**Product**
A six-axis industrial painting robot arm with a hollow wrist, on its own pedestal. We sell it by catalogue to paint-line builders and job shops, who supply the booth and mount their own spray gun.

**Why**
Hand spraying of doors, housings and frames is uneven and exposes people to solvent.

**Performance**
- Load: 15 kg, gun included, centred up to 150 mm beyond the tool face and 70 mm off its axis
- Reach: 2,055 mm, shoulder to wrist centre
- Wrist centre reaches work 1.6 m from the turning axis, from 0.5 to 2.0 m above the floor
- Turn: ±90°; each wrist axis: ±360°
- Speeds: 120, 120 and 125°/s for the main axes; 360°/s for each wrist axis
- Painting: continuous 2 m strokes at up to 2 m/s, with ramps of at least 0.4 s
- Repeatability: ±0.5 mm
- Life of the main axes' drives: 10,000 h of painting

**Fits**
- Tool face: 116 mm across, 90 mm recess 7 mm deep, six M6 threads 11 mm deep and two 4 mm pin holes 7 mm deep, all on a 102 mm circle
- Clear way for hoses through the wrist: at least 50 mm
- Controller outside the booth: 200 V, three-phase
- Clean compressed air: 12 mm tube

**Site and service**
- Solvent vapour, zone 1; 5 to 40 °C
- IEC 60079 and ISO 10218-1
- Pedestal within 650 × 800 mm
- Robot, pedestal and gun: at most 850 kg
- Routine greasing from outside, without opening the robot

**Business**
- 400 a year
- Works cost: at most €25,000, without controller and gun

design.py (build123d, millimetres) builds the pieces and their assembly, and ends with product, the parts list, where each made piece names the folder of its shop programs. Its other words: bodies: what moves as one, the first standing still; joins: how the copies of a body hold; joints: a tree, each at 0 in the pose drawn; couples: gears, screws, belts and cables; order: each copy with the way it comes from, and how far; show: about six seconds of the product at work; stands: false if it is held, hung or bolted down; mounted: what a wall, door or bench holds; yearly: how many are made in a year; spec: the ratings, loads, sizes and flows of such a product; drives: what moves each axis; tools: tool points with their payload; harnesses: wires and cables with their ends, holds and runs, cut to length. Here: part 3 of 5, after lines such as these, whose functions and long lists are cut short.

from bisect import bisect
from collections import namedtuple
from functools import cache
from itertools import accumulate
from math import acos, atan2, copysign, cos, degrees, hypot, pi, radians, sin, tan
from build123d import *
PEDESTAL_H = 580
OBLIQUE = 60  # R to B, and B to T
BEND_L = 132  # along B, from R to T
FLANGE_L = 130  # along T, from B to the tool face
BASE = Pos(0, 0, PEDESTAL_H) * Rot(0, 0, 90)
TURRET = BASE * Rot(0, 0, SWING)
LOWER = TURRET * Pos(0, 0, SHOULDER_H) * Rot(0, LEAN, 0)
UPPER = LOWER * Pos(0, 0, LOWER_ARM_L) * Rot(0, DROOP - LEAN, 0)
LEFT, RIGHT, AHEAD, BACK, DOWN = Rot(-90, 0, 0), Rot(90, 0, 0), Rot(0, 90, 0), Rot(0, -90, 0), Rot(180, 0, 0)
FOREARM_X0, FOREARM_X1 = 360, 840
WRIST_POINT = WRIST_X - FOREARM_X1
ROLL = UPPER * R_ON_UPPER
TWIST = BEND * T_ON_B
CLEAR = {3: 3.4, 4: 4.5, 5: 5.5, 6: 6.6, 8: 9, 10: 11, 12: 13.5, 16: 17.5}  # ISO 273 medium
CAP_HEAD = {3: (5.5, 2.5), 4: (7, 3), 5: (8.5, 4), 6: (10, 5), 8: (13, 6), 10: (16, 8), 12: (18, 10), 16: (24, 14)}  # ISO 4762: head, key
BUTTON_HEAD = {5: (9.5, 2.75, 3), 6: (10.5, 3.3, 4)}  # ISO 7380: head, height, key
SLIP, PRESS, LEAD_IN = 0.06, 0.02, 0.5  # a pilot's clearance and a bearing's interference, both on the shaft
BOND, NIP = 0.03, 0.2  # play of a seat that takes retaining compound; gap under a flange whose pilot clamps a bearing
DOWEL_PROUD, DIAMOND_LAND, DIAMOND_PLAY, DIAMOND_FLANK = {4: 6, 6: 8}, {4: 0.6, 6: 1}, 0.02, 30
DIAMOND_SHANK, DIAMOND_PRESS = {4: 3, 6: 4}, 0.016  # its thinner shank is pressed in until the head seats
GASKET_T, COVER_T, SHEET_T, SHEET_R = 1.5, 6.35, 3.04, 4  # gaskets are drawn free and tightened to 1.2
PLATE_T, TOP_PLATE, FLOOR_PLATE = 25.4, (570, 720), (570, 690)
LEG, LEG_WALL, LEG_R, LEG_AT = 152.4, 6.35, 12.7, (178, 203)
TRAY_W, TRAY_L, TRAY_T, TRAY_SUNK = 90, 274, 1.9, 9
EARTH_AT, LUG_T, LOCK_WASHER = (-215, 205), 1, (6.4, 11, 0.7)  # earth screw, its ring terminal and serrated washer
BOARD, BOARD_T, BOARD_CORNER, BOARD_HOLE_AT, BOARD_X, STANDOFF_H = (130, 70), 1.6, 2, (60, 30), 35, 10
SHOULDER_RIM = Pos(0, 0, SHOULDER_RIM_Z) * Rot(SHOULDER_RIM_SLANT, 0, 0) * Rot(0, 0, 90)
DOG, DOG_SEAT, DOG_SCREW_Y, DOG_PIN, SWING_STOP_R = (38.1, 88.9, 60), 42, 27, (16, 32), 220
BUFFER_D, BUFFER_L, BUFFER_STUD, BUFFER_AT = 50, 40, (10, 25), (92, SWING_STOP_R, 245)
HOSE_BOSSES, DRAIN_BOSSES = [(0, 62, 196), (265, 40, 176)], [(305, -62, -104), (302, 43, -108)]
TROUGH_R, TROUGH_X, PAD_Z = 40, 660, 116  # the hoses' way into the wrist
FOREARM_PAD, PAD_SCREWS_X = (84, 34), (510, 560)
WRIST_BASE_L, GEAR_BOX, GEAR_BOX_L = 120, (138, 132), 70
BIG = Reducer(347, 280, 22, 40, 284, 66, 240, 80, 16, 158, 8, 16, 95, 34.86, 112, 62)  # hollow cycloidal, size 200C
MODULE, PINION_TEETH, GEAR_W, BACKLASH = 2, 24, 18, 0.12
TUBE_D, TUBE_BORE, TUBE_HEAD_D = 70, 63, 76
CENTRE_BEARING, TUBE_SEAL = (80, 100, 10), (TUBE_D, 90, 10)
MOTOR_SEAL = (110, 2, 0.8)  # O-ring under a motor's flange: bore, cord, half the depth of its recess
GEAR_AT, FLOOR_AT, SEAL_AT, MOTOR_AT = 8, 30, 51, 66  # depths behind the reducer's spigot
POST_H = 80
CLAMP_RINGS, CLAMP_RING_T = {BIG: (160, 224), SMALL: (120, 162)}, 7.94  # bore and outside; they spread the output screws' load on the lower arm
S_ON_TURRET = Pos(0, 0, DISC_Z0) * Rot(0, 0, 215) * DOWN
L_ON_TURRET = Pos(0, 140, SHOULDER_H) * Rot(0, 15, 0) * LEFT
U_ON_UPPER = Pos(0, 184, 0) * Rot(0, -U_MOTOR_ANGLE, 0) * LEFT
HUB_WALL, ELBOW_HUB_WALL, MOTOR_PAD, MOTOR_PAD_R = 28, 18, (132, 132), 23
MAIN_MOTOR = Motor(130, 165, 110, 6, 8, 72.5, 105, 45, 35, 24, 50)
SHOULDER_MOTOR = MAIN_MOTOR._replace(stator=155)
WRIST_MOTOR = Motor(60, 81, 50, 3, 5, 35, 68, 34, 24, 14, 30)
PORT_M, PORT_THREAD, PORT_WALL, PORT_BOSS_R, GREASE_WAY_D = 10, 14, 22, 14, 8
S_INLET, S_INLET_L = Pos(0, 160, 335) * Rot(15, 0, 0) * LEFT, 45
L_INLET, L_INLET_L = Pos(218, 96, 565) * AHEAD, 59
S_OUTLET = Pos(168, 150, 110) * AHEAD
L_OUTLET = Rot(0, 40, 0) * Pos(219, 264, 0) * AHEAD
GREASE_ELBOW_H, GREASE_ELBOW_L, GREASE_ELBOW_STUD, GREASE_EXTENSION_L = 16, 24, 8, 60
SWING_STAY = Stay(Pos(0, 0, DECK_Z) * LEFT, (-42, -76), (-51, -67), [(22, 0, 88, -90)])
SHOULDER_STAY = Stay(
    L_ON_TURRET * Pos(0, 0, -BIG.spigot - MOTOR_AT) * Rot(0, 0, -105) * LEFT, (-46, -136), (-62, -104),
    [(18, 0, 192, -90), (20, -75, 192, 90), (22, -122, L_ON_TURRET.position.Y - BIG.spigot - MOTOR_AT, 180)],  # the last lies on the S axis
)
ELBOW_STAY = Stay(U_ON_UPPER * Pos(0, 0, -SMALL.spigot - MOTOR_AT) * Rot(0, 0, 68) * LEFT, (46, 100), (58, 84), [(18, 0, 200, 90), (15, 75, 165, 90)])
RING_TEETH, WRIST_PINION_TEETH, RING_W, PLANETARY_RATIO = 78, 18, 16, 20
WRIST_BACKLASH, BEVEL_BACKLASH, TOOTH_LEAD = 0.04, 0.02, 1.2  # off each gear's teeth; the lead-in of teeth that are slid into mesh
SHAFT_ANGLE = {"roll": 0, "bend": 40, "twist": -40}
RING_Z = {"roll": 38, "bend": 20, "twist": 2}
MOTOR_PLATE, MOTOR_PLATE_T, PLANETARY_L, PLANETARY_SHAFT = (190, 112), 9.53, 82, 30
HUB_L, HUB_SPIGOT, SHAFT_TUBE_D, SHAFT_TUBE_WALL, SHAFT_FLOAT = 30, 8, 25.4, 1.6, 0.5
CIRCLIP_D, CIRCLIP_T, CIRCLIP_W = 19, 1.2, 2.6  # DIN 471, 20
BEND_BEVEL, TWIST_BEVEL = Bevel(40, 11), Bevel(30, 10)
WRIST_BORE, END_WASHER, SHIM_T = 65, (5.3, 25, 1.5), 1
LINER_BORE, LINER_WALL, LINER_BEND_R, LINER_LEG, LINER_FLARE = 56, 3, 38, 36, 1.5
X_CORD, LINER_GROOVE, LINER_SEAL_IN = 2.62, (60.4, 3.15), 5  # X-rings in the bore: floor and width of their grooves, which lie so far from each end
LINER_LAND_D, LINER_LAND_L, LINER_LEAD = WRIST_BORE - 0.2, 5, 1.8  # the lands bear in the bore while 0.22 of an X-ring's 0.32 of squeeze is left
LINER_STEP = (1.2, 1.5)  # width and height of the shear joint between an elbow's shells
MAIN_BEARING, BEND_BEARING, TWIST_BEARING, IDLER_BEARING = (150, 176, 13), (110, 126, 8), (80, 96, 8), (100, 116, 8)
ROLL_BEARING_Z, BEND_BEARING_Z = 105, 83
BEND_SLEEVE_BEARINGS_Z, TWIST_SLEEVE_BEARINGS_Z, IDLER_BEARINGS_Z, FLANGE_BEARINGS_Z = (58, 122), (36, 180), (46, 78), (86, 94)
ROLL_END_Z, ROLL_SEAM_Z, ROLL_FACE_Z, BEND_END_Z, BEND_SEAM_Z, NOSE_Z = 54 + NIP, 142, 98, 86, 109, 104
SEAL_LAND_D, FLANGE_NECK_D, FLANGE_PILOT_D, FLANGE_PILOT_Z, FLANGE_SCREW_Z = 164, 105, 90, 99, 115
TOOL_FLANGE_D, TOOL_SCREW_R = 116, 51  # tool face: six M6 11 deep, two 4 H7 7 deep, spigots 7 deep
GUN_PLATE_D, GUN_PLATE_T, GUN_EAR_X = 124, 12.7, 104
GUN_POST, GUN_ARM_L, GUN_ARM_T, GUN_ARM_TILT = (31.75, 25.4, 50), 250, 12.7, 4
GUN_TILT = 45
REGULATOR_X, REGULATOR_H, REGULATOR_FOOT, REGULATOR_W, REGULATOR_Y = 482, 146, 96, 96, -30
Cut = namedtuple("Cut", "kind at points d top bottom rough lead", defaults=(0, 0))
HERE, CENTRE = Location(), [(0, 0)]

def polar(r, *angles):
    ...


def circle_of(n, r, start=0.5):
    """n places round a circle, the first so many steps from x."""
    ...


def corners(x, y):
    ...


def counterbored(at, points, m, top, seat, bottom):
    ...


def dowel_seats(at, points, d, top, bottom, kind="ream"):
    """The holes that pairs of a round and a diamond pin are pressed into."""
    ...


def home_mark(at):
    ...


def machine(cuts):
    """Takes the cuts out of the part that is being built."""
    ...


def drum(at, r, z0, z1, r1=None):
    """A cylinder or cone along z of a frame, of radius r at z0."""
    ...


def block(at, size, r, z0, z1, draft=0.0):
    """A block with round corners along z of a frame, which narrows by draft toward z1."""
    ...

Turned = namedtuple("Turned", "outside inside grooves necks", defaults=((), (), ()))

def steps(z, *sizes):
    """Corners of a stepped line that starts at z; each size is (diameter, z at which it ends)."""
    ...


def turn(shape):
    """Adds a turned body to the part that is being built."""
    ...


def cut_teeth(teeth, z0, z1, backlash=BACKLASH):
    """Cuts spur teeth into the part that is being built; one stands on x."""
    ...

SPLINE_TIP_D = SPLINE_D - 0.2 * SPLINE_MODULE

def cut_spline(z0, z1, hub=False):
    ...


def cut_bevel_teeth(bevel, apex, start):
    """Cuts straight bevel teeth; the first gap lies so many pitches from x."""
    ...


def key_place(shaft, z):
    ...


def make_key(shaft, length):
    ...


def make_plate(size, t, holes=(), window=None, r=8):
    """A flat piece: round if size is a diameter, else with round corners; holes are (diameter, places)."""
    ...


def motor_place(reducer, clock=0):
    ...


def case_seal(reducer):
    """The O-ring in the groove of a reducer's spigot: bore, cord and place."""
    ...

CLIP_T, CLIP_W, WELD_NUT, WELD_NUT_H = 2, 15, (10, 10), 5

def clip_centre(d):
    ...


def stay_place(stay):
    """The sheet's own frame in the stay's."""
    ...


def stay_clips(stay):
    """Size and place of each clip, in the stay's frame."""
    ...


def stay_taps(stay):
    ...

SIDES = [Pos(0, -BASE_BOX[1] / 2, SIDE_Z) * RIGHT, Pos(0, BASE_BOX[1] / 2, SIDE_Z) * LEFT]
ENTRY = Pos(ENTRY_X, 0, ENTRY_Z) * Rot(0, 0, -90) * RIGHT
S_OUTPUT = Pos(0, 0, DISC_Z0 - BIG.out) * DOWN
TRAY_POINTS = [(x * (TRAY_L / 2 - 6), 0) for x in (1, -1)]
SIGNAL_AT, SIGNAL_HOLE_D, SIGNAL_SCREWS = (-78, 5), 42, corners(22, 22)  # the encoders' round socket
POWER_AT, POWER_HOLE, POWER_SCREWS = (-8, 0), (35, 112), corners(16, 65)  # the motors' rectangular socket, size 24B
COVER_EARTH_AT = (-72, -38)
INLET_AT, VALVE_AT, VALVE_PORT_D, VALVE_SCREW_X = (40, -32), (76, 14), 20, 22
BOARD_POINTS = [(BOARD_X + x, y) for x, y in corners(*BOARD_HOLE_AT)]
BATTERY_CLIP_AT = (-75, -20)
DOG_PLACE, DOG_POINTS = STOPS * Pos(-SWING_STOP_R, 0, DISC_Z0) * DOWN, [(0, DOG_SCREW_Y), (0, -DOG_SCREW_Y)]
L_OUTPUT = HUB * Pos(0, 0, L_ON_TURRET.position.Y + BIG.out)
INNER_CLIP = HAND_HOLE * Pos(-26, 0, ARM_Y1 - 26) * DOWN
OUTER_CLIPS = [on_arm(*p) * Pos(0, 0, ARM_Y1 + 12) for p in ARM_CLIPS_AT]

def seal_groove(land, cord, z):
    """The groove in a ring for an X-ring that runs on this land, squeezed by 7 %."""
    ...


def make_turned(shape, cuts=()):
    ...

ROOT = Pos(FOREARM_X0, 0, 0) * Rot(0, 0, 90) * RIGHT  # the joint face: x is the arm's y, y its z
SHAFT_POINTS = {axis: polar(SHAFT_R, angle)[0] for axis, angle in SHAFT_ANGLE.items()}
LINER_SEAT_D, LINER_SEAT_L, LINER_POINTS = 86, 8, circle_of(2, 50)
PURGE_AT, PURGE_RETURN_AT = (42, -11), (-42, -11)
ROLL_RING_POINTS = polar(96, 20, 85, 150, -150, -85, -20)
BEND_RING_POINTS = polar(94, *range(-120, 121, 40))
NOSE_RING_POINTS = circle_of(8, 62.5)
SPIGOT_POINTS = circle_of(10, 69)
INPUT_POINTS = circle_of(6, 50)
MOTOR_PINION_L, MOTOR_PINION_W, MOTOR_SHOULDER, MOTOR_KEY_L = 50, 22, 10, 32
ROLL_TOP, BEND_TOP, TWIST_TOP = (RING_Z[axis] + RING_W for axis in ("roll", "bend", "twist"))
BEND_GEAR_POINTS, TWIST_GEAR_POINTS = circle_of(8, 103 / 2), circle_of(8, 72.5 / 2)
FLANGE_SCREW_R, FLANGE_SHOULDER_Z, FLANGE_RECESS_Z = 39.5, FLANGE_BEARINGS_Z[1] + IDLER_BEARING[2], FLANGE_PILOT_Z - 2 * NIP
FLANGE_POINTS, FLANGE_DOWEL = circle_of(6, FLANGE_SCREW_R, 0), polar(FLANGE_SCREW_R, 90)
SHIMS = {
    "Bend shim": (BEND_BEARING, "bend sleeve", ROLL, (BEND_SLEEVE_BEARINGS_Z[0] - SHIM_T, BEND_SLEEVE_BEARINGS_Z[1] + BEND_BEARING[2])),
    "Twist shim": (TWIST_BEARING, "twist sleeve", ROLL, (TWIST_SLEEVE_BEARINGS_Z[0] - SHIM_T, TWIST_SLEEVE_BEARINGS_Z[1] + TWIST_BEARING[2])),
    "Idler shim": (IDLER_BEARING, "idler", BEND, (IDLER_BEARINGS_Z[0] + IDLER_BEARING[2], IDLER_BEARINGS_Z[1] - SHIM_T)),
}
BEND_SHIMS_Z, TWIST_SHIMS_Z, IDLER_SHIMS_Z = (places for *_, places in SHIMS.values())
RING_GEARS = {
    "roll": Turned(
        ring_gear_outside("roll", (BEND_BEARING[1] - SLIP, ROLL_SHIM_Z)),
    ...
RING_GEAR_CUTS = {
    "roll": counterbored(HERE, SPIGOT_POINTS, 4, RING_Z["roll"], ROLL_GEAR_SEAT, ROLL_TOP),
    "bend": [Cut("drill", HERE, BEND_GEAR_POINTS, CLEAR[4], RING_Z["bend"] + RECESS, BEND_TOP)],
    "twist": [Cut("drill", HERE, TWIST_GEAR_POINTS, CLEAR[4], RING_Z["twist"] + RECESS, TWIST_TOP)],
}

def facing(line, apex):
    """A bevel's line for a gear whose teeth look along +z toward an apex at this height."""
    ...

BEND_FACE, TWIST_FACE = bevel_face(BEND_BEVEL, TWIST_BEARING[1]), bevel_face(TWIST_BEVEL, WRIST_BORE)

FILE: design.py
BEND_CROWN_D, TWIST_CROWN_D = BEND_FACE[0][0], TWIST_FACE[0][0]
BEND_SLEEVE = Turned(
    steps(BEND_TOP, (BEND_BEARING[0] + PRESS, BEND_SHIMS_Z[1] + SHIM_T), (BEND_BEARING[0] + 5, 186)) + [(BEND_CROWN_D, 186), *facing(BEND_FACE[:2], WRIST_POINT)],
    steps(BEND_TOP, (TWIST_BEARING[1], 44), (TWIST_BEARING[1] - 5, 180)) + [(TWIST_BEARING[1], 180), *facing([BEND_FACE[3], BEND_FACE[1]], WRIST_POINT)],
    grooves=[(103, 50, 176)],
    necks=[(109.5, 67, 121), (109.5, 135, 185)],
)
TWIST_SLEEVE = Turned(
    steps(TWIST_TOP, (TWIST_BEARING[0] + PRESS, TWIST_SHIMS_Z[1] + SHIM_T), (TWIST_BEARING[0] + 5, 196)) + [(TWIST_CROWN_D, 196), *facing(TWIST_FACE[:2], WRIST_POINT)],
    [(WRIST_BORE, TWIST_TOP), *facing(TWIST_FACE[:0:-1], WRIST_POINT)],
    necks=[(70.5, 45, 179)],
)
BEND_GEAR = Turned(
    [*BEND_FACE[1::-1], (BEND_CROWN_D, 44)] + steps(44, (124, 76), (MAIN_BEARING[0] + 7, BEND_BEARING_Z), (MAIN_BEARING[0] - BOND, BEND_END_Z - NIP)),
    [BEND_FACE[1], BEND_FACE[3], (TWIST_BEARING[1], 41)] + steps(41, (IDLER_BEARING[1] - 5, IDLER_BEARINGS_Z[0]), (IDLER_BEARING[1], BEND_END_Z - NIP)),
)
IDLER = Turned(
    [*TWIST_FACE[1::-1], (TWIST_CROWN_D, 45)]
    + steps(45, (IDLER_BEARING[0] + PRESS, IDLER_SHIMS_Z[0] + SHIM_T), (IDLER_BEARING[0] + 5, IDLER_SHIMS_Z[1]), (IDLER_BEARING[0] + PRESS, 87))
    + [(TWIST_CROWN_D, 87), *facing(TWIST_FACE[:2], BEND_L)],
    [*TWIST_FACE[1:], *facing(TWIST_FACE[:0:-1], BEND_L)],
    grooves=[(84, 36, 96), (92, 49, 83)],
)
TWIST_GEAR = Turned(
    [*TWIST_FACE[1::-1], (TWIST_CROWN_D, 80)] + steps(80, (IDLER_BEARING[0] + 5, FLANGE_BEARINGS_Z[0]), (IDLER_BEARING[0] + PRESS, FLANGE_SHOULDER_Z - 2 * NIP)),
    [*TWIST_FACE[1:], (WRIST_BORE, FLANGE_RECESS_Z), *steps(FLANGE_RECESS_Z, (FLANGE_PILOT_D, FLANGE_SHOULDER_Z - 2 * NIP))],
    necks=[(72, 36, 79)],
)
BEND_SLEEVE_CUTS = [Cut("tap", HERE, BEND_GEAR_POINTS, 4, BEND_TOP, BEND_TOP + 7.5)]
TWIST_SLEEVE_CUTS = [Cut("tap", HERE, TWIST_GEAR_POINTS, 4, TWIST_TOP, TWIST_TOP + 7.5)]
BEND_GEAR_CUTS = [Cut("drill", HERE, SPIGOT_POINTS, CLEAR[4], BEND_END_Z, 76)]
TWIST_GEAR_CUTS = [Cut("tap", HERE, FLANGE_POINTS, 5, FLANGE_RECESS_Z, FLANGE_RECESS_Z - 11), Cut("ream", HERE, FLANGE_DOWEL, 6, FLANGE_RECESS_Z, FLANGE_RECESS_Z - 8)]
# Each bevel gear's crowns: size, frame at the apex, and where the first gap lies.
AT_WRIST_POINT = Pos(0, 0, WRIST_POINT) * DOWN
BEND_SLEEVE_CROWNS, TWIST_SLEEVE_CROWNS = [(BEND_BEVEL, AT_WRIST_POINT, 0)], [(TWIST_BEVEL, AT_WRIST_POINT, 0)]
BEND_GEAR_CROWNS, TWIST_GEAR_CROWNS = [(BEND_BEVEL, HERE, 0.5)], [(TWIST_BEVEL, HERE, 0)]
IDLER_CROWNS = [(TWIST_BEVEL, HERE, 0.5), (TWIST_BEVEL, Pos(0, 0, BEND_L) * DOWN, 0.5)]

ROLL_SPACER = Turned(steps(ROLL_TOP, (MAIN_BEARING[0] + 7, ROLL_BEARING_Z)), steps(ROLL_TOP, (MAIN_BEARING[0] + 0.2, ROLL_BEARING_Z)))
LINER_END_Z = WRIST_POINT - LINER_LEG - 2
LINER_D, LINER_SEAL_Z, LINER_FLANGE_SEAL = WRIST_BORE - 0.6, LINER_END_Z - LINER_SEAL_IN, (LINER_SEAT_D - 4, 2, -LINER_SEAT_L / 2)
WRIST_LINER = Turned(
    steps(-LINER_SEAT_L, (LINER_SEAT_D - 0.3, 0), (LINER_LAND_D, LINER_END_Z)),
    [(2 * TROUGH_R - 2, -LINER_SEAT_L), *steps(-1, (LINER_BORE, LINER_END_Z - 2)), (LINER_BORE + 3, LINER_END_Z)],
    necks=[(d, z - w / 2, z + w / 2) for (d, w), z in ((LINER_GROOVE, LINER_SEAL_Z), ((LINER_SEAT_D - 3.2, 2.7), LINER_FLANGE_SEAL[2]))]
    + [(LINER_D, TWIST_TOP - 2, LINER_SEAL_Z - 2 * LINER_LAND_L)],
)
ROLL_SEAL, BEND_SEAL, TWIST_SEAL = (SEAL_LAND_D, X_CORD, 136), (SEAL_LAND_D, X_CORD, 103), (FLANGE_NECK_D, X_CORD, 108)
ROLL_RING, BEND_RING, NOSE_RING = (
    Turned(steps(face - 2, (bearing[1] - SLIP, face + NIP), (d, end)), steps(face - 2, (seal[0] + 0.6, end)), seal_groove(*seal))
    for face, bearing, d, end, seal in (
        (WRIST_BASE_L, MAIN_BEARING, 205, ROLL_SEAM_Z - 1, ROLL_SEAL),
        (ROLL_FACE_Z, MAIN_BEARING, 201, BEND_SEAM_Z - 1, BEND_SEAL),
        (NOSE_Z, IDLER_BEARING, 134, NOSE_Z + 8, TWIST_SEAL),
    )
)
NOSE_RING = NOSE_RING._replace(inside=steps(NOSE_Z - 2, (IDLER_BEARING[1] - 5, NOSE_Z), (FLANGE_NECK_D + 0.6, NOSE_Z + 8)))
ROLL_RING_CUTS = [Cut("tap", HERE, ROLL_RING_POINTS, 5, WRIST_BASE_L + NIP, WRIST_BASE_L + 12)]
BEND_RING_CUTS = counterbored(HERE, BEND_RING_POINTS, 4, BEND_SEAM_Z - 1, ROLL_FACE_Z + 5.5, ROLL_FACE_Z)
NOSE_RING_CUTS = counterbored(HERE, NOSE_RING_POINTS, 3, NOSE_Z + 8, NOSE_Z + 4.5, NOSE_Z)
ROLL_RING_MARK, BEND_RING_MARK, NOSE_RING_MARK = (
    home_mark(Rot(0, 0, angle) * Pos(ring.outside[-1][0] / 2, 0, ring.outside[-1][1] - 4) * AHEAD) for ring, angle in ((ROLL_RING, 180), (BEND_RING, 90), (NOSE_RING, 180))
)
TOOL_FLANGE_MARK = home_mark(Pos(-TOOL_FLANGE_D / 2, 0, NOSE_Z + 13) * BACK)
TOOL_POINTS, TOOL_PINS = circle_of(6, TOOL_SCREW_R), circle_of(2, TOOL_SCREW_R, 0)
TOOL_FLANGE = Turned(
    steps(FLANGE_PILOT_Z, (FLANGE_PILOT_D - SLIP / 2, FLANGE_SHOULDER_Z), (FLANGE_NECK_D, NOSE_Z + 9), (TOOL_FLANGE_D, FLANGE_L)),
    steps(FLANGE_PILOT_Z, (WRIST_BORE, FLANGE_L - 7), (90, FLANGE_L)),
)
TOOL_FLANGE_CUTS = [
    *counterbored(HERE, FLANGE_POINTS, 5, FLANGE_L - 7, FLANGE_SCREW_Z, FLANGE_PILOT_Z),
    Cut("tap", HERE, TOOL_POINTS, 6, FLANGE_L, FLANGE_L - 11),
    Cut("ream", HERE, TOOL_PINS, 4, FLANGE_L, FLANGE_L - 7),
]
TOOL_FLANGE_BACK_CUTS = [Cut("ream", HERE, FLANGE_DOWEL, 6, FLANGE_PILOT_Z, FLANGE_PILOT_Z + 8)]  # blind, so that the dowel is captive


def make_ring_gear(axis):
    with BuildPart() as gear:
        turn(RING_GEARS[axis])
        machine(RING_GEAR_CUTS[axis])
        cut_teeth(RING_TEETH, RING_Z[axis], RING_Z[axis] + RING_W, WRIST_BACKLASH)
    return gear.part


def make_bevel(shape, crowns, cuts=()):
    with BuildPart() as gear:
        add(make_turned(shape, cuts))
        for crown in crowns:
            cut_bevel_teeth(*crown)
    return gear.part


def make_bend_sleeve():
    return make_bevel(BEND_SLEEVE, BEND_SLEEVE_CROWNS, BEND_SLEEVE_CUTS)


def make_twist_sleeve():
    return make_bevel(TWIST_SLEEVE, TWIST_SLEEVE_CROWNS, TWIST_SLEEVE_CUTS)


def make_bend_bevel():
    return make_bevel(BEND_GEAR, BEND_GEAR_CROWNS, BEND_GEAR_CUTS)


def make_idler_bevel():
    return make_bevel(IDLER, IDLER_CROWNS)


def make_twist_bevel():
    return make_bevel(TWIST_GEAR, TWIST_GEAR_CROWNS, TWIST_GEAR_CUTS)


def make_roll_ring():
    return make_turned(ROLL_RING, [*ROLL_RING_CUTS, ROLL_RING_MARK])


def make_bend_ring():
    return make_turned(BEND_RING, [*BEND_RING_CUTS, BEND_RING_MARK])


def make_nose_ring():
    return make_turned(NOSE_RING, [*NOSE_RING_CUTS, NOSE_RING_MARK])


def make_wrist_liner():
    return make_turned(WRIST_LINER)


# A liner elbow lies in the bores of each bevel pair: it keeps the hoses from the teeth, and the grease in.
# Its origin is the pair's apex, and x lies midway between its legs.
LINER_LEGS, LINER_LEG_START = [Rot(0, 0, side * (90 - OBLIQUE / 2)) * AHEAD for side in (1, -1)], LINER_BEND_R * tan(radians(OBLIQUE / 2))


def liner_body(r, leg):
    """A round bend of radius r; each of its ends goes on in a line of (radius, distance from the apex)."""
    with BuildPart() as bend:
        with BuildSketch(Plane(LINER_LEGS[0]).offset(LINER_LEG_START)):
            Circle(r)
        revolve(axis=Axis((hypot(LINER_BEND_R, LINER_LEG_START), 0, 0), (0, 0, 1)), revolution_arc=OBLIQUE)
        for at in LINER_LEGS:
            with BuildSketch(Plane(at * RIGHT)):
                Polygon((0, LINER_LEG_START), (r, LINER_LEG_START), *leg, (0, leg[-1][1]), align=None)
            revolve(axis=Axis(at))
    return bend.part


LINER_GROOVE_Z = [LINER_LEG - LINER_SEAL_IN + side * LINER_GROOVE[1] / 2 for side in (-1, 1)]


def liner_outside(stock=0.0):
    """As moulded, the ends have stock and no grooves."""
    r, land, floor, (near, far) = LINER_BORE / 2 + LINER_WALL, LINER_LAND_D / 2, LINER_GROOVE[0] / 2, LINER_GROOVE_Z
    ramp = [(r, near - LINER_LAND_L + r - land), (land + stock, near - LINER_LAND_L + stock)]
    groove = [(land, near), (floor, near), (floor, far), (land, far)]
    nose = [(land + stock, LINER_LEG - LINER_LEAD * (1 + stock / (land - floor))), (floor, LINER_LEG)]
    return liner_body(r, ramp + groove * (not stock) + nose)


def liner_passage():
    r = LINER_BORE / 2
    return liner_body(r, [(r, LINER_LEG - LINER_FLARE), (r + LINER_FLARE, LINER_LEG)])


def liner_slice(r):
    """What lies within radius r on the seams of one leg, as high as the shear joint."""
    with BuildPart() as half:
        add(liner_body(r, [(r, LINER_LEG - 2)]))
        Box(4 * LINER_LEG, 2 * LINER_LEG, 2 * r, align=(Align.CENTER, Align.MAX, Align.MIN), mode=Mode.INTERSECT)
    return Solid.extrude(half.faces().filter_by(Plane.XY)[0], (0, 0, LINER_STEP[1]))


def liner_rebate():
    return liner_slice(LINER_BORE / 2 + LINER_STEP[0])


def liner_tongue():
    return DOWN * Part((liner_rebate() - liner_slice(LINER_BORE / 2)).solids())


def make_liner_shell():
    """Half of a liner elbow; the two halves are alike, and the tongue of each lies in the rebate of the other."""
    with BuildPart() as shell:
        add(liner_outside())
        add([liner_passage(), liner_rebate()], mode=Mode.SUBTRACT)
        split(bisect_by=Plane.XY)
        add(liner_tongue())
    return shell.part


def make_shim(bearing):
    return make_plate(bearing[0] + 5, SHIM_T, window=bearing[0] + 0.3)


def make_roll_spacer():
    return make_turned(ROLL_SPACER)


def make_roll_shim():
    return make_plate(BEND_BEARING[1] - 0.3, SHIM_T, window=BEND_BEARING[1] - 5)


BEND_SPACER_Z = BEND_SLEEVE_BEARINGS_Z[0] + BEND_BEARING[2], BEND_SLEEVE_BEARINGS_Z[1]
INNER_SPACER, OUTER_SPACER = (BEND_BEARING[0] + 5.5, BEND_BEARING[0] + 0.2), (BEND_BEARING[1] - 0.2, BEND_BEARING[1] - 5.5)


def bend_spacer(diameters, stock=0.0):
    return Turned(*(steps(BEND_SPACER_Z[0], (d, BEND_SPACER_Z[1] + stock)) for d in diameters))


def make_bend_spacer(diameters):
    return make_turned(bend_spacer(diameters))


def make_tool_flange():
    return make_turned(TOOL_FLANGE, [*TOOL_FLANGE_CUTS, *TOOL_FLANGE_BACK_CUTS, TOOL_FLANGE_MARK])


# ================================================================ gun bracket
GUN_POST_POINTS, GUN_ARM_POINTS = [(8, 0), (-8, 0)], [(0, 0), (16, 0)]

GUN_PLATE_CUTS = [
    Cut("drill", HERE, TOOL_POINTS + [(GUN_EAR_X + x, y) for x, y in GUN_POST_POINTS], CLEAR[6], GUN_PLATE_T, 0),
    *dowel_seats(HERE, TOOL_PINS, 4, GUN_PLATE_T, 0, "ream through"),
]
ARM_ON_POST = Pos(0, -GUN_POST[1] / 2, 25) * RIGHT * Rot(0, 0, 90 + GUN_ARM_TILT)
GUN_POST_CUTS = [Cut("tap", HERE, GUN_POST_POINTS, 6, 0, 14), Cut("tap", ARM_ON_POST, GUN_ARM_POINTS, 6, 0, -15)]
GUN_ARM_CUTS = [Cut("drill", HERE, GUN_ARM_POINTS + [(GUN_ARM_L + x, y) for x, y in polar(12, -GUN_TILT, 180 - GUN_TILT)], CLEAR[6], GUN_ARM_T, 0)]


def make_gun_plate():
    with BuildPart() as plate:
        with BuildSketch():
            Circle(GUN_PLATE_D / 2)
            with Locations((GUN_EAR_X - 20, 0)):
                RectangleRounded(80, 44, 10)
            Circle(WRIST_BORE / 2 + 2, mode=Mode.SUBTRACT)
        extrude(amount=GUN_PLATE_T)
        machine(GUN_PLATE_CUTS)
    return plate.part


def make_gun_post():
    with BuildPart() as post:
        Box(*GUN_POST, align=(Align.CENTER, Align.CENTER, Align.MIN))
        machine(GUN_POST_CUTS)
    return post.part


def make_gun_arm():
    with BuildPart() as arm:
        with BuildSketch():
            with Locations((GUN_ARM_L / 2, 0)):
                SlotCenterToCenter(GUN_ARM_L, 22)
            with Locations((GUN_ARM_L, 0)):
                Circle(23)
        extrude(amount=GUN_ARM_T)
        machine(GUN_ARM_CUTS)
    return arm.part


# ================================================================ bought parts
def make_ring(bore, outer, z0, z1):
    with BuildPart() as ring:
        with BuildSketch(Plane.XY.offset(z0)):
            Circle(outer / 2)
            if bore:
                Circle(bore / 2, mode=Mode.SUBTRACT)
        extrude(amount=z1 - z0)
    return ring.part


@cache
def make_screw(m, length, button=False):
    head, high, key = BUTTON_HEAD[m] if button else (CAP_HEAD[m][0], m, CAP_HEAD[m][1])
    with BuildPart() as screw:
        with BuildSketch(Plane.XZ):
            crown = [(head / 2, 0.15 * high), (0.42 * head, 0.6 * high), (0.27 * head, high)] if button else [(head / 2, 0.9 * high), (0.45 * head, high)]
            Polygon((0, -length), (m / 2 - 0.5, -length), (m / 2, 0.5 - length), (m / 2, 0), (head / 2, 0), *crown, (0, high), align=None)
        revolve(axis=Axis.Z)
        with BuildSketch(Plane.XY.offset(high)):
            RegularPolygon(key / 2, 6, major_radius=False)
        extrude(amount=-0.55 * high, mode=Mode.SUBTRACT)
    return screw.part


def make_diamond_pin(d, length=16):
    """A locating pin with its head on z = 0; four flats leave a land at each end of y."""
    r, land, slope = (d - DIAMOND_PLAY) / 2, DIAMOND_LAND[d] / 2, tan(radians(DIAMOND_FLANK))
    head, tip = DOWEL_PROUD[d], (r**2 - land**2) ** 0.5 + land / slope
    with BuildPart() as pin:
        with BuildSketch():
            Circle(r)
            Polygon((tip * slope, 0), (0, tip), (-tip * slope, 0), (0, -tip), align=None, mode=Mode.INTERSECT)
        extrude(amount=head)
        with BuildSketch(Plane.XY.offset(head)):
            Circle((DIAMOND_SHANK[d] + DIAMOND_PRESS) / 2)
        extrude(amount=length - head)
    return pin.part


def plain_ring(bore, outer, width):
    return Turned(steps(0, (outer, width)), steps(0, (bore, width)))


def make_cage(bore, outer, width, play=0.02):
    """The row of balls or rollers as one ring."""
    high, wide = (outer - bore) / 8 - play, width / 4 - play
    with BuildPart() as row:
        with BuildSketch(Plane.XZ), Locations(((bore + outer) / 4, width / 2)):
            Rectangle(2 * high, 2 * wide)
        revolve(axis=Axis.Z)
    return row.part


def make_inner_ring(bore, outer, width):
    with BuildPart() as ring:
        turn(plain_ring(bore, bore + 0.35 * (outer - bore), width))
        add(make_cage(bore, outer, width, 0), mode=Mode.SUBTRACT)
    return ring.part


def make_race(bore, outer, width):
    """The outer ring with its row of balls or rollers."""
    with BuildPart() as race:
        turn(plain_ring(outer - 0.35 * (outer - bore), outer, width))
        add(make_cage(bore, outer, width))
    return race.part


def make_lip_seal(shaft, outer, width):
    r, h = shaft / 2, (outer - shaft) / 2
    line = [(1, 0), (1, 1), (0.74, 1), (0.74, 0.28), (0.32, 0.28), (0.32, 0.95), (0.22, 0.95), (0, 0.72), (0.22, 0)]
    with BuildPart() as seal:
        with BuildSketch(Plane.XZ):
            Polygon(*[(r + a * h, b * width) for a, b in line], align=None)
        revolve(axis=Axis.Z)
    return seal.part


def make_o_ring(bore, cord):
    with BuildPart() as ring:
        Torus((bore + cord) / 2, cord / 2)
    return ring.part


def make_x_ring(bore, cord):
    lobe = [1 + 0.45j, 1 + 0.8j, 0.8 + 1j, 0.45 + 1j, 0.7j]
    with BuildPart() as ring:
        with BuildSketch(Plane.XZ), Locations(((bore + cord) / 2, 0)):
            Polygon(*[(p.real, p.imag) for p in (cord / 2 * q * 1j**k for k in range(4) for q in lobe)], align=None)
        revolve(axis=Axis.Z)
    return ring.part


def make_circlip():
    with BuildPart() as clip:
        with BuildSketch():
            Circle(CIRCLIP_D / 2 + CIRCLIP_W)
            Circle(CIRCLIP_D / 2, mode=Mode.SUBTRACT)
            with Locations((CIRCLIP_D / 2, 0)):
                Rectangle(12, 3, mode=Mode.SUBTRACT)
        extrude(amount=CIRCLIP_T)
    return clip.part


def make_buffer():
    m, stud = BUFFER_STUD
    return make_turned(Turned([*steps(-stud, (m, 0), (BUFFER_D, BUFFER_L - 10)), (BUFFER_D - 10, BUFFER_L)]))


def make_hexagon(af, length, stud=None, bore=None):
    """A hexagon on z = 0, with a stud (d, length) below it and a hole (d, depth) from its top."""
    with BuildPart() as piece:
        with BuildSketch():
            RegularPolygon(af / 2, 6, major_radius=False)
        extrude(amount=length)
        if stud:
            add(drum(HERE, stud[0] / 2, 0, -stud[1]))
        if bore:
            add(drum(HERE, bore[0] / 2, length, length - bore[1]), mode=Mode.SUBTRACT)
    return piece.part


def make_grease_plug():
    with BuildPart() as plug:
        add(drum(HERE, 5, 0, -10))
        add(DOWN * make_hexagon(5, 5), mode=Mode.SUBTRACT)
    return plug.part


GREASE_ELBOW_MOUTH = Pos(GREASE_ELBOW_L, 0, GREASE_ELBOW_H) * AHEAD


def make_grease_elbow():
    """Its body swivels on the stud; the two are drawn as one."""
    with BuildPart() as elbow:
        add([make_hexagon(14, 5, (PORT_M, GREASE_ELBOW_STUD)), drum(HERE, 6.5, 5, GREASE_ELBOW_H), drum(GREASE_ELBOW_MOUTH, 7, 0, -GREASE_ELBOW_L - 7)])
        add([drum(HERE, 2.8, -GREASE_ELBOW_STUD, GREASE_ELBOW_H), drum(GREASE_ELBOW_MOUTH, 3, 0, -GREASE_ELBOW_L - 3.5)], mode=Mode.SUBTRACT)
    return elbow.part


def make_grease_extension():
    with BuildPart() as extension:
        add(make_hexagon(14, GREASE_EXTENSION_L, (PORT_M, GREASE_ELBOW_STUD), (PORT_M, GREASE_ELBOW_STUD + 2)))
        add(drum(HERE, 2.8, -GREASE_ELBOW_STUD, GREASE_EXTENSION_L), mode=Mode.SUBTRACT)
    return extension.part


def make_p_clip(d):
    """DIN 3016, rubber-lined; the bundle runs along x."""
    with BuildPart() as clip:
        with BuildSketch(Plane.YZ):
            with Locations((-7, 0)):
                Rectangle(d / 2 + 16, CLIP_T, align=Align.MIN)
            with Locations(tuple(clip_centre(d).position)[1:]):
                Circle(d / 2 + CLIP_T - 0.1)
                Circle(d / 2, mode=Mode.SUBTRACT)
        extrude(amount=CLIP_W / 2, both=True)
        Hole(CLEAR[6] / 2)
    return clip.part


def make_reducer_case(r):
    with BuildPart() as case:
        turn(Turned(steps(-r.spigot, (r.spigot_d - SLIP, 0), (r.d - SLIP, r.flange), (r.nose_d, r.nose)), steps(-r.spigot, (r.out_d + 0.04, r.nose - 12), (r.out_d + 20, r.nose))))
        floor, _, z = case_seal(r)
        add(make_ring(floor, r.spigot_d, z - 2, z + 2), mode=Mode.SUBTRACT)
        machine([Cut("drill", HERE, circle_of(r.case_n, r.case_r), CLEAR[r.case_m], r.flange, 0)])
    return case.part


def make_reducer_seal(r):
    return make_lip_seal(r.out_d - SLIP, r.out_d + 20, 12)


def reducer_taps(r):
    return [Cut("tap", HERE, circle_of(9, r.out_r), r.out_m, r.out, r.out - 1.7 * r.out_m)]


def make_reducer_output(r):
    """The carrier, with the three crankshaft gears on its input side and a way for the grease."""
    with BuildPart() as carrier:
        turn(Turned(steps(10 - r.spigot, (r.out_d - SLIP, r.out)), steps(10 - r.spigot, (CENTRE_BEARING[0] + 0.1, 12), (TUBE_HEAD_D, r.out))))
        add([drum(Pos(*p), (r.out_d / 2 - 46) / 2, 10 - r.spigot, 2 - r.spigot) for p in circle_of(3, (r.out_d / 2 + 38) / 2)])
        machine([*reducer_taps(r), Cut("drill", HERE, [(r.vent_r, 0)], GREASE_WAY_D, r.out, 10 - r.spigot)])
    return carrier.part


INPUT_TAPS = [Cut("tap through", HERE, INPUT_POINTS, 6, -GEAR_AT, 0)]


def make_reducer_input(r):
    end = -FLOOR_AT - CENTRE_BEARING[2]
    with BuildPart() as shaft:
        turn(Turned(steps(end, (CENTRE_BEARING[0] + PRESS, -GEAR_AT), (114, 0), (CENTRE_BEARING[0], r.spigot + 11.9)), steps(end, (TUBE_D + 2, r.spigot + 11.9))))
        machine(INPUT_TAPS)
    return shaft.part


def motor_section(m, z0, z1, flutes):
    """A length of a motor's square frame, with flutes for the driver at its corners."""
    with BuildPart() as length:
        with BuildSketch(Plane.XY.offset(z0)):
            Rectangle(m.square, m.square)
            Circle(m.corner_d / 2, mode=Mode.INTERSECT)
            with PolarLocations(m.screw_r + flutes * m.screw_m * 0.8, 4, 45):
                Circle(1.8 * m.screw_m if flutes else CLEAR[m.screw_m] / 2, mode=Mode.SUBTRACT)
        extrude(amount=z1 - z0)
    return length.part


def motor_flange_t(m):
    return 1.5 * m.screw_m


def make_motor_stator(m):
    with BuildPart() as stator:
        add([motor_section(m, 0, -motor_flange_t(m), False), motor_section(m, -motor_flange_t(m), -m.stator, True), drum(HERE, (m.pilot_d - SLIP) / 2, 0, m.pilot)])
        add([drum(HERE, 0.27 * m.square + 0.5, -14, 10 - m.stator), drum(HERE, m.shaft_d / 2 + 3.03, m.pilot, -m.stator)], mode=Mode.SUBTRACT)
    return stator.part


ROTOR_TAP = [Cut("tap", HERE, CENTRE, 6, MAIN_MOTOR.shaft, MAIN_MOTOR.shaft - 16)]


def make_motor_rotor(m):
    with BuildPart() as rotor:
        shoulder = MOTOR_SHOULDER if m.square > 100 else m.pilot
        turn(Turned(steps(-m.stator - m.brake - 12, (m.shaft_d + 6, 10.05 - m.stator), (0.54 * m.square, -14.05), (m.shaft_d + 6, shoulder), (m.shaft_d - 0.02, m.shaft))))
        if m.square > 100:
            add(key_place(m.shaft_d, 30) * make_key(m.shaft_d, MOTOR_KEY_L), mode=Mode.SUBTRACT)
            machine(ROTOR_TAP)
    return rotor.part


def motor_sockets(m):
    """Mouths of the power socket on the brake's housing and of the encoder's socket; z points out."""
    end = -m.stator - m.brake
    if m == MAIN_MOTOR:
        return [Pos(0, 53, end - 13) * DOWN, Pos(0, 20, end - m.encoder - 4) * DOWN]
    if m == SHOULDER_MOTOR:  # angled, as the dome lies close over them
        return [Pos(7, m.square / 2 + 8, end + 14) * AHEAD, Pos(7, 0.32 * m.square + 5, end - 20) * AHEAD]
    return [Pos(0, m.square / 2 + 5, end + 14) * LEFT, Pos(0, 0.32 * m.square + 8, end - 13) * LEFT]


def make_motor_brake(m):
    with BuildPart() as brake:
        add([motor_section(m, -m.stator, -m.stator - m.brake, True), block(motor_sockets(m)[0], (24, 18), 2, 0, -14)])
        add(drum(HERE, m.shaft_d / 2 + 3.03, 0, -300), mode=Mode.SUBTRACT)
    return brake.part


def make_motor_encoder(m):
    end = -m.stator - m.brake
    with BuildPart() as encoder:
        add([drum(HERE, 0.32 * m.square, end, end - m.encoder), block(motor_sockets(m)[1], (16, 12), 2, 0, -11)])
        add(drum(HERE, m.shaft_d / 2 + 3.5, end, end - 14), mode=Mode.SUBTRACT)
    return encoder.part


PLANETARY_TAPS = [Cut("tap", HERE, circle_of(4, 26), 5, 0, -10), Cut("tap", HERE, circle_of(4, WRIST_MOTOR.screw_r), 5, -PLANETARY_L, 12 - PLANETARY_L)]
PLANETARY_SHOULDER = MOTOR_PLATE_T + 3 - SHAFT_FLOAT


def make_planetary_case():
    with BuildPart() as case:
        add([drum(HERE, 20 - SLIP / 2, 0, 3), drum(HERE, 30, 0, -60), block(HERE, (60, 60), 4, -60, -PLANETARY_L)])
        add([drum(HERE, 8.53, 3, -10), drum(HERE, 18, -10, -74), drum(HERE, 12.03, -74, -80), drum(HERE, 25, -PLANETARY_L, 4 - PLANETARY_L)], mode=Mode.SUBTRACT)
        machine(PLANETARY_TAPS)
    return case.part


def make_planetary_output():
    with BuildPart() as carrier:
        turn(Turned(steps(-44, (35.9, -10.05), (17, PLANETARY_SHOULDER), (SPLINE_TIP_D, PLANETARY_SHAFT))))
        cut_spline(PLANETARY_SHOULDER, PLANETARY_SHAFT)
    return carrier.part


def make_planetary_input():
    with BuildPart() as sun:
        turn(Turned(steps(-77, (24, -73.95), (32, -44.1))))
        add(drum(HERE, WRIST_MOTOR.shaft_d / 2 - 0.02, -77, -50), mode=Mode.SUBTRACT)
    return sun.part


SOCKET_BACK, SIGNAL_PLUG_L, POWER_SOCKET_H, POWER_PLUG_L = 18, 84, 28, 122
POWER_FLANGE, POWER_HOUSING, POWER_INSERT = (43, 140), (43, 120), (34, 111)


def make_signal_socket():
    with BuildPart() as socket:
        add(make_plate((54, 54), 4, [(CLEAR[4], SIGNAL_SCREWS)], r=4))
        add([drum(HERE, 20, 4, 22), drum(HERE, SIGNAL_HOLE_D / 2 - 0.5, 0, -SOCKET_BACK)])
    return socket.part


def make_signal_plug():
    with BuildPart() as plug:
        turn(Turned(steps(9, (48, 34), (42, 66), (46, SIGNAL_PLUG_L))))
        add(drum(HERE, 20, 9, 22), mode=Mode.SUBTRACT)
    return plug.part


def make_power_socket():
    """Bulkhead housing with its insert, and the lever that latches over the hood."""
    with BuildPart() as socket:
        add(make_plate(POWER_FLANGE, 4, [(CLEAR[4], POWER_SCREWS)], r=4))
        add([block(HERE, POWER_HOUSING, 5, 4, POWER_SOCKET_H), block(HERE, POWER_INSERT, 3, -SOCKET_BACK, POWER_SOCKET_H + 12)])
        add([block(Pos(side * 23, 0), (3, 50), 1, 12, POWER_SOCKET_H + 14) for side in (1, -1)])
    return socket.part


def make_power_plug():
    with BuildPart() as plug:
        add([block(HERE, POWER_HOUSING, 5, POWER_SOCKET_H, POWER_PLUG_L - 26), drum(HERE, 21, POWER_PLUG_L - 26, POWER_PLUG_L)])
        add(block(HERE, [size + 0.2 for size in POWER_INSERT], 3, POWER_SOCKET_H, POWER_SOCKET_H + 12), mode=Mode.SUBTRACT)
    return plug.part


PILOT_PORT = Pos(8, 30, 74)


def make_master_valve():
    """Exhaust valve of the purge, with its two outlets, the pressure switch and the elbow for its pilot air."""
    with BuildPart() as valve:
        add([block(HERE, (58, 44), 5, 0, 10), block(HERE, (32, 44), 4, 10, 62), drum(HERE, 13, 62, 84)])
        add([drum(Pos(0, 0, z) * RIGHT, 8, 20, 44) for z in (24, 48)])
        add([drum(PILOT_PORT, 6, 0, -24), drum(PILOT_PORT * Pos(0, 0, -18) * RIGHT, 4, 0, 12)])
        add([drum(HERE, 8, 0, 54), *(drum(Pos(0, 0, z) * RIGHT, 5, 0, 44) for z in (24, 48))], mode=Mode.SUBTRACT)
        machine([Cut("drill", HERE, [(VALVE_SCREW_X, 0), (-VALVE_SCREW_X, 0)], CLEAR[5], 10, 0)])
    return valve.part


REGULATOR_TAPS = [Cut("tap", HERE, [(15, 0), (-15, 0)], 5, 0, 10)]


def make_regulator():
    with BuildPart() as regulator:
        add([drum(HERE, 22, 0, 26), drum(HERE, 27, 26, 38), drum(HERE, 20, 38, 62, 14), drum(Pos(0, 0, 14) * AHEAD, 7, 0, 36), drum(Pos(0, 0, 14) * LEFT, 7, 0, 40)])
        machine(REGULATOR_TAPS)
    return regulator.part


def make_pilot_valve():
    with BuildPart() as valve:
        add([block(Pos(0, 39), (30, 24), 4, 26, 84), drum(Pos(0, 0, 38) * LEFT, 5, 50, 62), drum(Pos(0, 0, 70) * LEFT, 5, 50, 62)])
    return valve.part


GUN_TAPS = [Cut("tap", HERE, [(12, 0), (-12, 0)], 6, 0, -15)]
GUN_AXIS = Pos(0, 26, -22) * AHEAD
GUN_PORTS, GUN_PORT_PITCH = Pos(-26, -6, -36) * BACK, 13


def make_gun_manifold():
    with BuildPart() as manifold:
        add(block(Pos(0, -5), (40, 28), 3, 0, -84))
        add([drum(GUN_PORTS * Pos((k - 1.5) * GUN_PORT_PITCH, 0), 6, 0, -8) for k in range(4)])
        machine(GUN_TAPS)
    return manifold.part


def make_gun():
    """Body, needle adjuster and air cap with its horns."""
    with BuildPart() as gun:
        add([block(GUN_AXIS, (38, 34), 4, -26, 22), drum(GUN_AXIS, 15, -26, -40), drum(GUN_AXIS, 10, -40, -54), drum(GUN_AXIS, 16, 22, 36), drum(GUN_AXIS, 5, 36, 41, 2)])
        add([drum(GUN_AXIS * Pos(x, 0), 4, 36, 46, 2.5) for x in (11, -11)])
    return gun.part


# ================================================================ where each copy stands, in the order of assembly
# Every screw and plug is set with thread-locking sealant. The seats of the earth terminals, sockets and terminal tray are bare metal.
# The reducers' output faces and the metal joints of forearm and wrist are closed with flange sealant
PLACES, JOINS = {}, []
BODIES = {"base": []}


def spot(frame, x=0, y=0, z=0):
    return [round(v, 3) for v in (frame * Pos(x, y, z)).position]


def way(frame, x=0, y=0, z=1):
    return [round(v, 6) for v in ((frame * Pos(x, y, z)).position - frame.position).normalized()]


def copies(piece, link, places):
    first = len(PLACES.setdefault(piece, []))
    PLACES[piece] += places if isinstance(places, list) else [places]
    names = [f"{piece}-{k + 1}" for k in range(first, len(PLACES[piece]))]
    BODIES.setdefault(link, []).extend(names)
    return names


def last(piece):
    return f"{piece}-{len(PLACES[piece])}"


def put(names, frame=None, side=1, travel=80):
    """A step of the order: the copies come along z of the frame, from that side."""
    return {"put": names} if frame is None else {"put": names, "from": way(frame, z=side), "travel": travel}


def fit(piece, link, places, side=1, travel=80, join=None):
    names = copies(piece, link, places)
    if join:
        JOINS.extend([name, last(join[1]), join[0]] for name in names)
    return put(names, PLACES[piece][-1] if side else None, side, travel)


def group(name, steps, frame, side=1, travel=150):
    return [{"group": name, "steps": steps}, put([f"@{name}"], frame, side, travel)]


def round_corners(step, *legs):
    """The step with its whole way in, given from the copy's place outward as (direction, length)."""
    return {"put": step["put"], "path": [[v * far for v in toward] for toward, far in ((step["from"], step["travel"]), *legs)]}


def screws(m, length, link, frame, points, z, side=1, kind="Screw", travel=5):
    """Screws whose heads bear on height z of the frame, from that side."""
    return fit(f"{kind} M{m}x{length}", link, [frame * Pos(*p, z) * (HERE if side > 0 else DOWN) for p in points], 1, length + travel)


def dowels(d, link, face, points, side, pressed_in):
    """A round pin and a diamond pin, which stand proud of the face on that side."""
    (x0, y0), (x1, y1) = points
    turned = Rot(0, 0, degrees(atan2(y1 - y0, x1 - x0))) * (DOWN if side > 0 else HERE)
    return [fit(f"{kind} {d}x16", link, face * Pos(*p, side * DOWEL_PROUD[d]) * turned, -1, join=("press", pressed_in)) for kind, p in zip(("Pin", "Diamond pin"), points)]


def bearing(name, frame, z, outer, inner, side, shaft, travel=150, bonded_in=None):
    """Pressed on its shaft; or, between aluminium seats, set in both with removable retaining compound and clamped."""
    at = frame * Pos(0, 0, z)
    names = copies(f"{name} outer ring", outer, at) + copies(f"{name} inner ring", inner, at)
    JOINS.append([names[1], last(shaft), "glue" if bonded_in else "press"])
    if bonded_in:
        JOINS.append([names[0], bonded_in, "glue"])
    return put(names, frame, side, travel)


def shim(name, k, side, travel=150):
    _, link, frame, places = SHIMS[name]
    return fit(name, link, frame * Pos(0, 0, places[k]), side, travel)


def clip(d, link, frame, post=False):
    """A P-clip and its screw, on the face or on a post."""
    at = frame * Pos(0, 0, POST_H * post)
    return [fit(f"P-clip {d}", link, at, 1, 10), screws(6, 12, link, at, CENTRE, CLIP_T)]


def stay_steps(name, link, frame, stay, travel=15):
    """A stay comes with a nut welded behind each clip's place."""
    taps, at = stay_taps(stay), frame * stay.at
    bench = [fit(name, link, at * stay_place(stay), 0), fit("Weld nut", link, [at * place * Pos(0, 0, -SHEET_T) * DOWN for _, place in stay_clips(stay)], join=("weld", name))]
    return [*group(name.lower(), bench, frame * taps.at, 1, travel), screws(6, 12, link, frame * taps.at, taps.points, SHEET_T)]


def grease_plug(link, port, sunk=0):
    return fit("Grease plug", link, port * Pos(0, 0, -sunk), 1, 15 + sunk)


def earth_screw(length, link, face):
    return [fit("Lock washer", link, face * Pos(0, 0, LUG_T), 1, 15), screws(6, length, link, face, CENTRE, LUG_T + LOCK_WASHER[2])]


def cover(name, link, frame, m, points):
    steps = [fit(f"{name} gasket", link, frame, 1, 30), fit(f"{name} cover", link, frame * Pos(0, 0, GASKET_T), 1, 30)]
    return steps + [screws(m, 16, link, frame, points, GASKET_T + COVER_T, kind="Button screw")]


def motor(name, link, rotor, frame, turned):
    fixed = [copy for part in ("stator", "brake", "encoder") for copy in copies(f"{name} {part}", link, frame)]
    return fixed + copies(f"{name} rotor", rotor, turned)


def o_ring(seal, link, frame, side, grooved=None):
    return fit(f"O-ring {seal[0]}", link, frame * Pos(0, 0, seal[2]), side, 60, grooved and ("snap", grooved))


def x_ring(bore, link, places, side, grooved):
    return fit(f"X-ring {bore}", link, places, side, 20, ("snap", grooved))


def reducer_steps(axis, size, r, at, housing, output, face):
    """Reducer, centre gear and cable tube are built on the bench, and go into the housing as one."""
    back, shaft = at * Pos(0, 0, -r.spigot), f"{axis} input"
    unit = copies(f"{size} reducer case", housing, at) + copies(f"{size} reducer seal", housing, at * Pos(0, 0, r.nose) * DOWN)
    unit += copies(f"{size} reducer output", output, face * Pos(0, 0, -r.out)) + copies(f"{size} reducer input", shaft, back)
    bench = [
        put(unit),
        o_ring(case_seal(r), housing, at, -1, f"{size} reducer case"),
        fit(f"{size} centre gear", shaft, back * Pos(0, 0, -GEAR_AT), -1),
        screws(6, 16, shaft, back, INPUT_POINTS, -GEAR_AT - GEAR_W + 9, -1),
        bearing("Centre bearing", back, -FLOOR_AT - CENTRE_BEARING[2], housing, shaft, -1, f"{size} reducer input"),
        fit(f"{size} cable tube", output, at, 1, 180, ("press", f"{size} reducer output")),
    ]
    casting = "Turret" if housing == "turret" else "Elbow housing"
    return [
        fit("Tube seal", housing, back * Pos(0, 0, -SEAL_AT), 1, 140, ("press", casting)),
        *group(f"{axis} reducer", bench, at),
        screws(r.case_m, 60 if r is BIG else 45, housing, at, circle_of(r.case_n, r.case_r), r.flange),
    ]


def output_steps(r, link, face, wall, length, ring=None, travel=5):
    """A link is screwed to a reducer's output, through a steel ring where it is aluminium."""
    steps = [fit(ring, link, face * Pos(0, 0, wall), 1, 100)] if ring else []
    return steps + [screws(r.out_m, length, link, face, circle_of(9, r.out_r), wall + CLAMP_RING_T * bool(ring), travel=travel)]


def motor_steps(axis, name, r, at, housing, clock, out):
    """The pinion is keyed to its motor, which is let in through the dome's opening."""
    frame, turned, rotor = at * motor_place(r, clock), at * motor_place(r, 180 / PINION_TEETH), f"{axis} rotor"
    bench = [
        put(motor(name, housing, rotor, frame, turned)),
        o_ring(MOTOR_SEAL, housing, frame, 1),
        fit("Key 8x7x32", rotor, turned * key_place(MAIN_MOTOR.shaft_d, 30)),
        fit("Motor pinion", rotor, turned * Pos(0, 0, MOTOR_SHOULDER)),
        fit("Pinion washer", rotor, turned * Pos(0, 0, MAIN_MOTOR.shaft + 0.5)),
        screws(6, 16, rotor, turned, CENTRE, MAIN_MOTOR.shaft + 3.5),
    ]
    path = [[v * 63 for v in way(at, z=-1)], *([v * far for v in toward] for toward, far in out)]
    MOTORS[axis] = frame, last(f"{name} brake"), last(f"{name} encoder")
    return [
        {"group": f"{axis} motor", "steps": bench},
        {"put": [f"@{axis} motor"], "path": path},
        screws(8, 25, housing, frame, circle_of(4, MAIN_MOTOR.screw_r), -motor_flange_t(MAIN_MOTOR), -1),
    ]


def sealed_ring(name, link, frame, seal, side):
    steps = [fit(name, link, frame, 0), x_ring(seal[0], link, frame * Pos(0, 0, seal[2]), 1, name)]
    return group(name.lower(), steps, frame, side)


def liner_elbow(link, apex, frame):
    """Two shells are welded by ultrasound in their shear joint. Lands and grooves are then cut across the seam, and each end takes an X-ring."""
    # The 0.3 by which a tongue is wider than its rebate melts into the seam, and is left off
    at = apex * Rot(0, OBLIQUE / 2, 0) * RIGHT
    steps = [fit("Liner shell", link, at, 0), fit("Liner shell", link, at * DOWN)]
    JOINS.append([*steps[0]["put"], *steps[1]["put"], "weld"])
    steps += [x_ring(60, link, at * leg * Pos(0, 0, LINER_LEG - LINER_SEAL_IN), 1, "Liner shell") for leg in LINER_LEGS]
    return group(f"{link} liner elbow", steps, frame, -1, 80)


MOTORS = {}
S_JOINT, L_JOINT, U_JOINT = TURRET * S_ON_TURRET, TURRET * L_ON_TURRET, UPPER * U_ON_UPPER
ENTRY_FACE = BASE * ENTRY * Pos(0, 0, GASKET_T + COVER_T)
COVER_EARTH = ENTRY_FACE * Pos(*COVER_EARTH_AT, -COVER_T) * DOWN
TRAY = BASE * SIDES[0] * Pos(0, 0, TRAY_T - TRAY_SUNK) * DOWN
BOARD_PLACE = TRAY * Pos(BOARD_X, 0, TRAY_T + STANDOFF_H)
BATTERY_CLIP = TRAY * Pos(*BATTERY_CLIP_AT, TRAY_T)
BATTERY = BATTERY_CLIP * clip_centre(25) * AHEAD
# The harness's clips from the base to the wrist motors, as size, link and place.
HARNESS_CLIPS = {
    name: (d, link, frame * stay.at * at)
    for link, frame, stay, names in (
        ("base", BASE, SWING_STAY, ["below S"]),
        ("turret", TURRET, SHOULDER_STAY, ["before L", "turret", "above S"]),
        ("upper arm", UPPER, ELBOW_STAY, ["behind U", "elbow"]),
    )
    for name, (d, at) in zip(names, stay_clips(stay))
} | {"arm": (18, "lower arm", LOWER * INNER_CLIP * Rot(0, 0, -90))}
# The elbows of each grease hose: on the reducer's outlet, and behind the port in the wall; in the hub, an extension brings that one within reach.
GREASE_EXTENSION = L_OUTLET * Pos(0, 0, -PORT_WALL) * DOWN
GREASE_ELBOWS = {
    link: [frame * face * Pos(BIG.vent_r, 0, HUB_WALL), frame * behind_port]
    for link, frame, face, behind_port in (
        ("base", BASE, S_OUTPUT, S_OUTLET * Pos(0, 0, -PORT_WALL) * DOWN * Rot(0, 0, 90)),
        ("lower arm", LOWER, L_OUTPUT, GREASE_EXTENSION * Pos(0, 0, GREASE_EXTENSION_L) * Rot(0, 0, 180)),
    )
}
HOSE_CLIPS = [
    ("lower arm", LOWER * OUTER_CLIPS[0] * Rot(0, 0, -90), False),
    ("lower arm", LOWER * OUTER_CLIPS[1] * Rot(0, 0, 60), False),
    ("upper arm", UPPER * Pos(*HOSE_BOSSES[0]) * Rot(0, 0, 170), True),
    ("upper arm", UPPER * Pos(*HOSE_BOSSES[1]) * Rot(0, 0, 180), True),
]
BRACKET = UPPER * Pos(REGULATOR_X + REGULATOR_FOOT / 2, REGULATOR_Y, PAD_Z) * Rot(0, 0, -90)
FOREARM_CLIP = UPPER * Pos(PAD_SCREWS_X[1], 0, PAD_Z + SHEET_T) * Rot(0, 0, -15)
REGULATOR = BRACKET * Pos(20, SHEET_T - REGULATOR_FOOT / 2, REGULATOR_H - 30) * LEFT * Rot(0, 0, 180)
GUN_PLATE = TWIST * Pos(0, 0, FLANGE_L)
GUN_POST_PLACE = GUN_PLATE * Pos(GUN_EAR_X, 0, GUN_PLATE_T)
GUN_ARM = GUN_POST_PLACE * ARM_ON_POST
GUN = GUN_ARM * Pos(GUN_ARM_L, 0) * Rot(0, 0, -GUN_TILT)
LINES = {axis: ROLL * Pos(*SHAFT_POINTS[axis]) * Rot(0, 0, (angle * (RING_TEETH + WRIST_PINION_TEETH) + 180) / WRIST_PINION_TEETH) for axis, angle in SHAFT_ANGLE.items()}
PURGE_FITTING = UPPER * ROOT * Pos(*PURGE_AT, -MOTOR_PLATE_T) * DOWN
PLANETARY_Z = FOREARM_X0 - MOTOR_PLATE_T - FOREARM_X1


def pedestal_steps():
    steps = [fit("Floor plate", "base", HERE, 0), fit("Leg", "base", [Pos(*p, PLATE_T) for p in corners(*LEG_AT)], join=("weld", "Floor plate"))]
    steps.append(fit("Top plate", "base", Pos(0, 0, PEDESTAL_H - PLATE_T)))
    JOINS.extend([leg, "Top plate-1", "weld"] for leg in steps[1]["put"])  # MAG fillet welds
    return steps


def turret_steps():
    opening, dog = way(TURRET * SHOULDER_RIM), TURRET * DOG_PLACE
    return [
        fit("Turret", "turret", TURRET, 0),
        *reducer_steps("swing", "Large", BIG, S_JOINT, "turret", "base", BASE * S_OUTPUT),
        *reducer_steps("shoulder", "Large", BIG, L_JOINT, "turret", "lower arm", LOWER * L_OUTPUT),
        *motor_steps("swing", "Main motor", BIG, S_JOINT, "turret", 0, [(way(TURRET), 450)]),
        *motor_steps("shoulder", "Shoulder motor", BIG, L_JOINT, "turret", 180, [(opening, 300)]),
        *stay_steps("Shoulder stay", "turret", TURRET, SHOULDER_STAY),
        *(grease_plug("turret", TURRET * port) for port in (S_INLET, L_INLET)),
        *group("dog", [fit("Stop dog", "turret", dog, 0), fit("Pin 16x32", "turret", dog * Pos(0, 0, -DOG_PIN[1] / 2), -1, join=("press", "Stop dog"))], dog),
        screws(12, 60, "turret", dog, DOG_POINTS, DOG_SEAT),
    ]


def tray_steps():
    tray = [
        fit("Terminal tray", "base", TRAY, 0),
        fit("Board spacer", "base", [TRAY * Pos(*p, TRAY_T) for p in BOARD_POINTS]),
        screws(3, 6, "base", TRAY, BOARD_POINTS, 0, -1),
        fit("Encoder board", "base", BOARD_PLACE),
        screws(3, 6, "base", BOARD_PLACE, corners(*BOARD_HOLE_AT), BOARD_T),
        fit("P-clip 25", "base", BATTERY_CLIP),
        fit("Back-up battery", "base", BATTERY, -1, 60, ("clamp", "P-clip 25")),
        fit("Nut M6", "base", BATTERY_CLIP * Pos(0, 0, -TRAY_T) * DOWN),
        screws(6, 10, "base", BATTERY_CLIP, CENTRE, CLIP_T),
    ]
    return [*group("terminal box", tray, BASE * SIDES[0], 1, 60), screws(4, 10, "base", TRAY, TRAY_POINTS, 0, -1)]
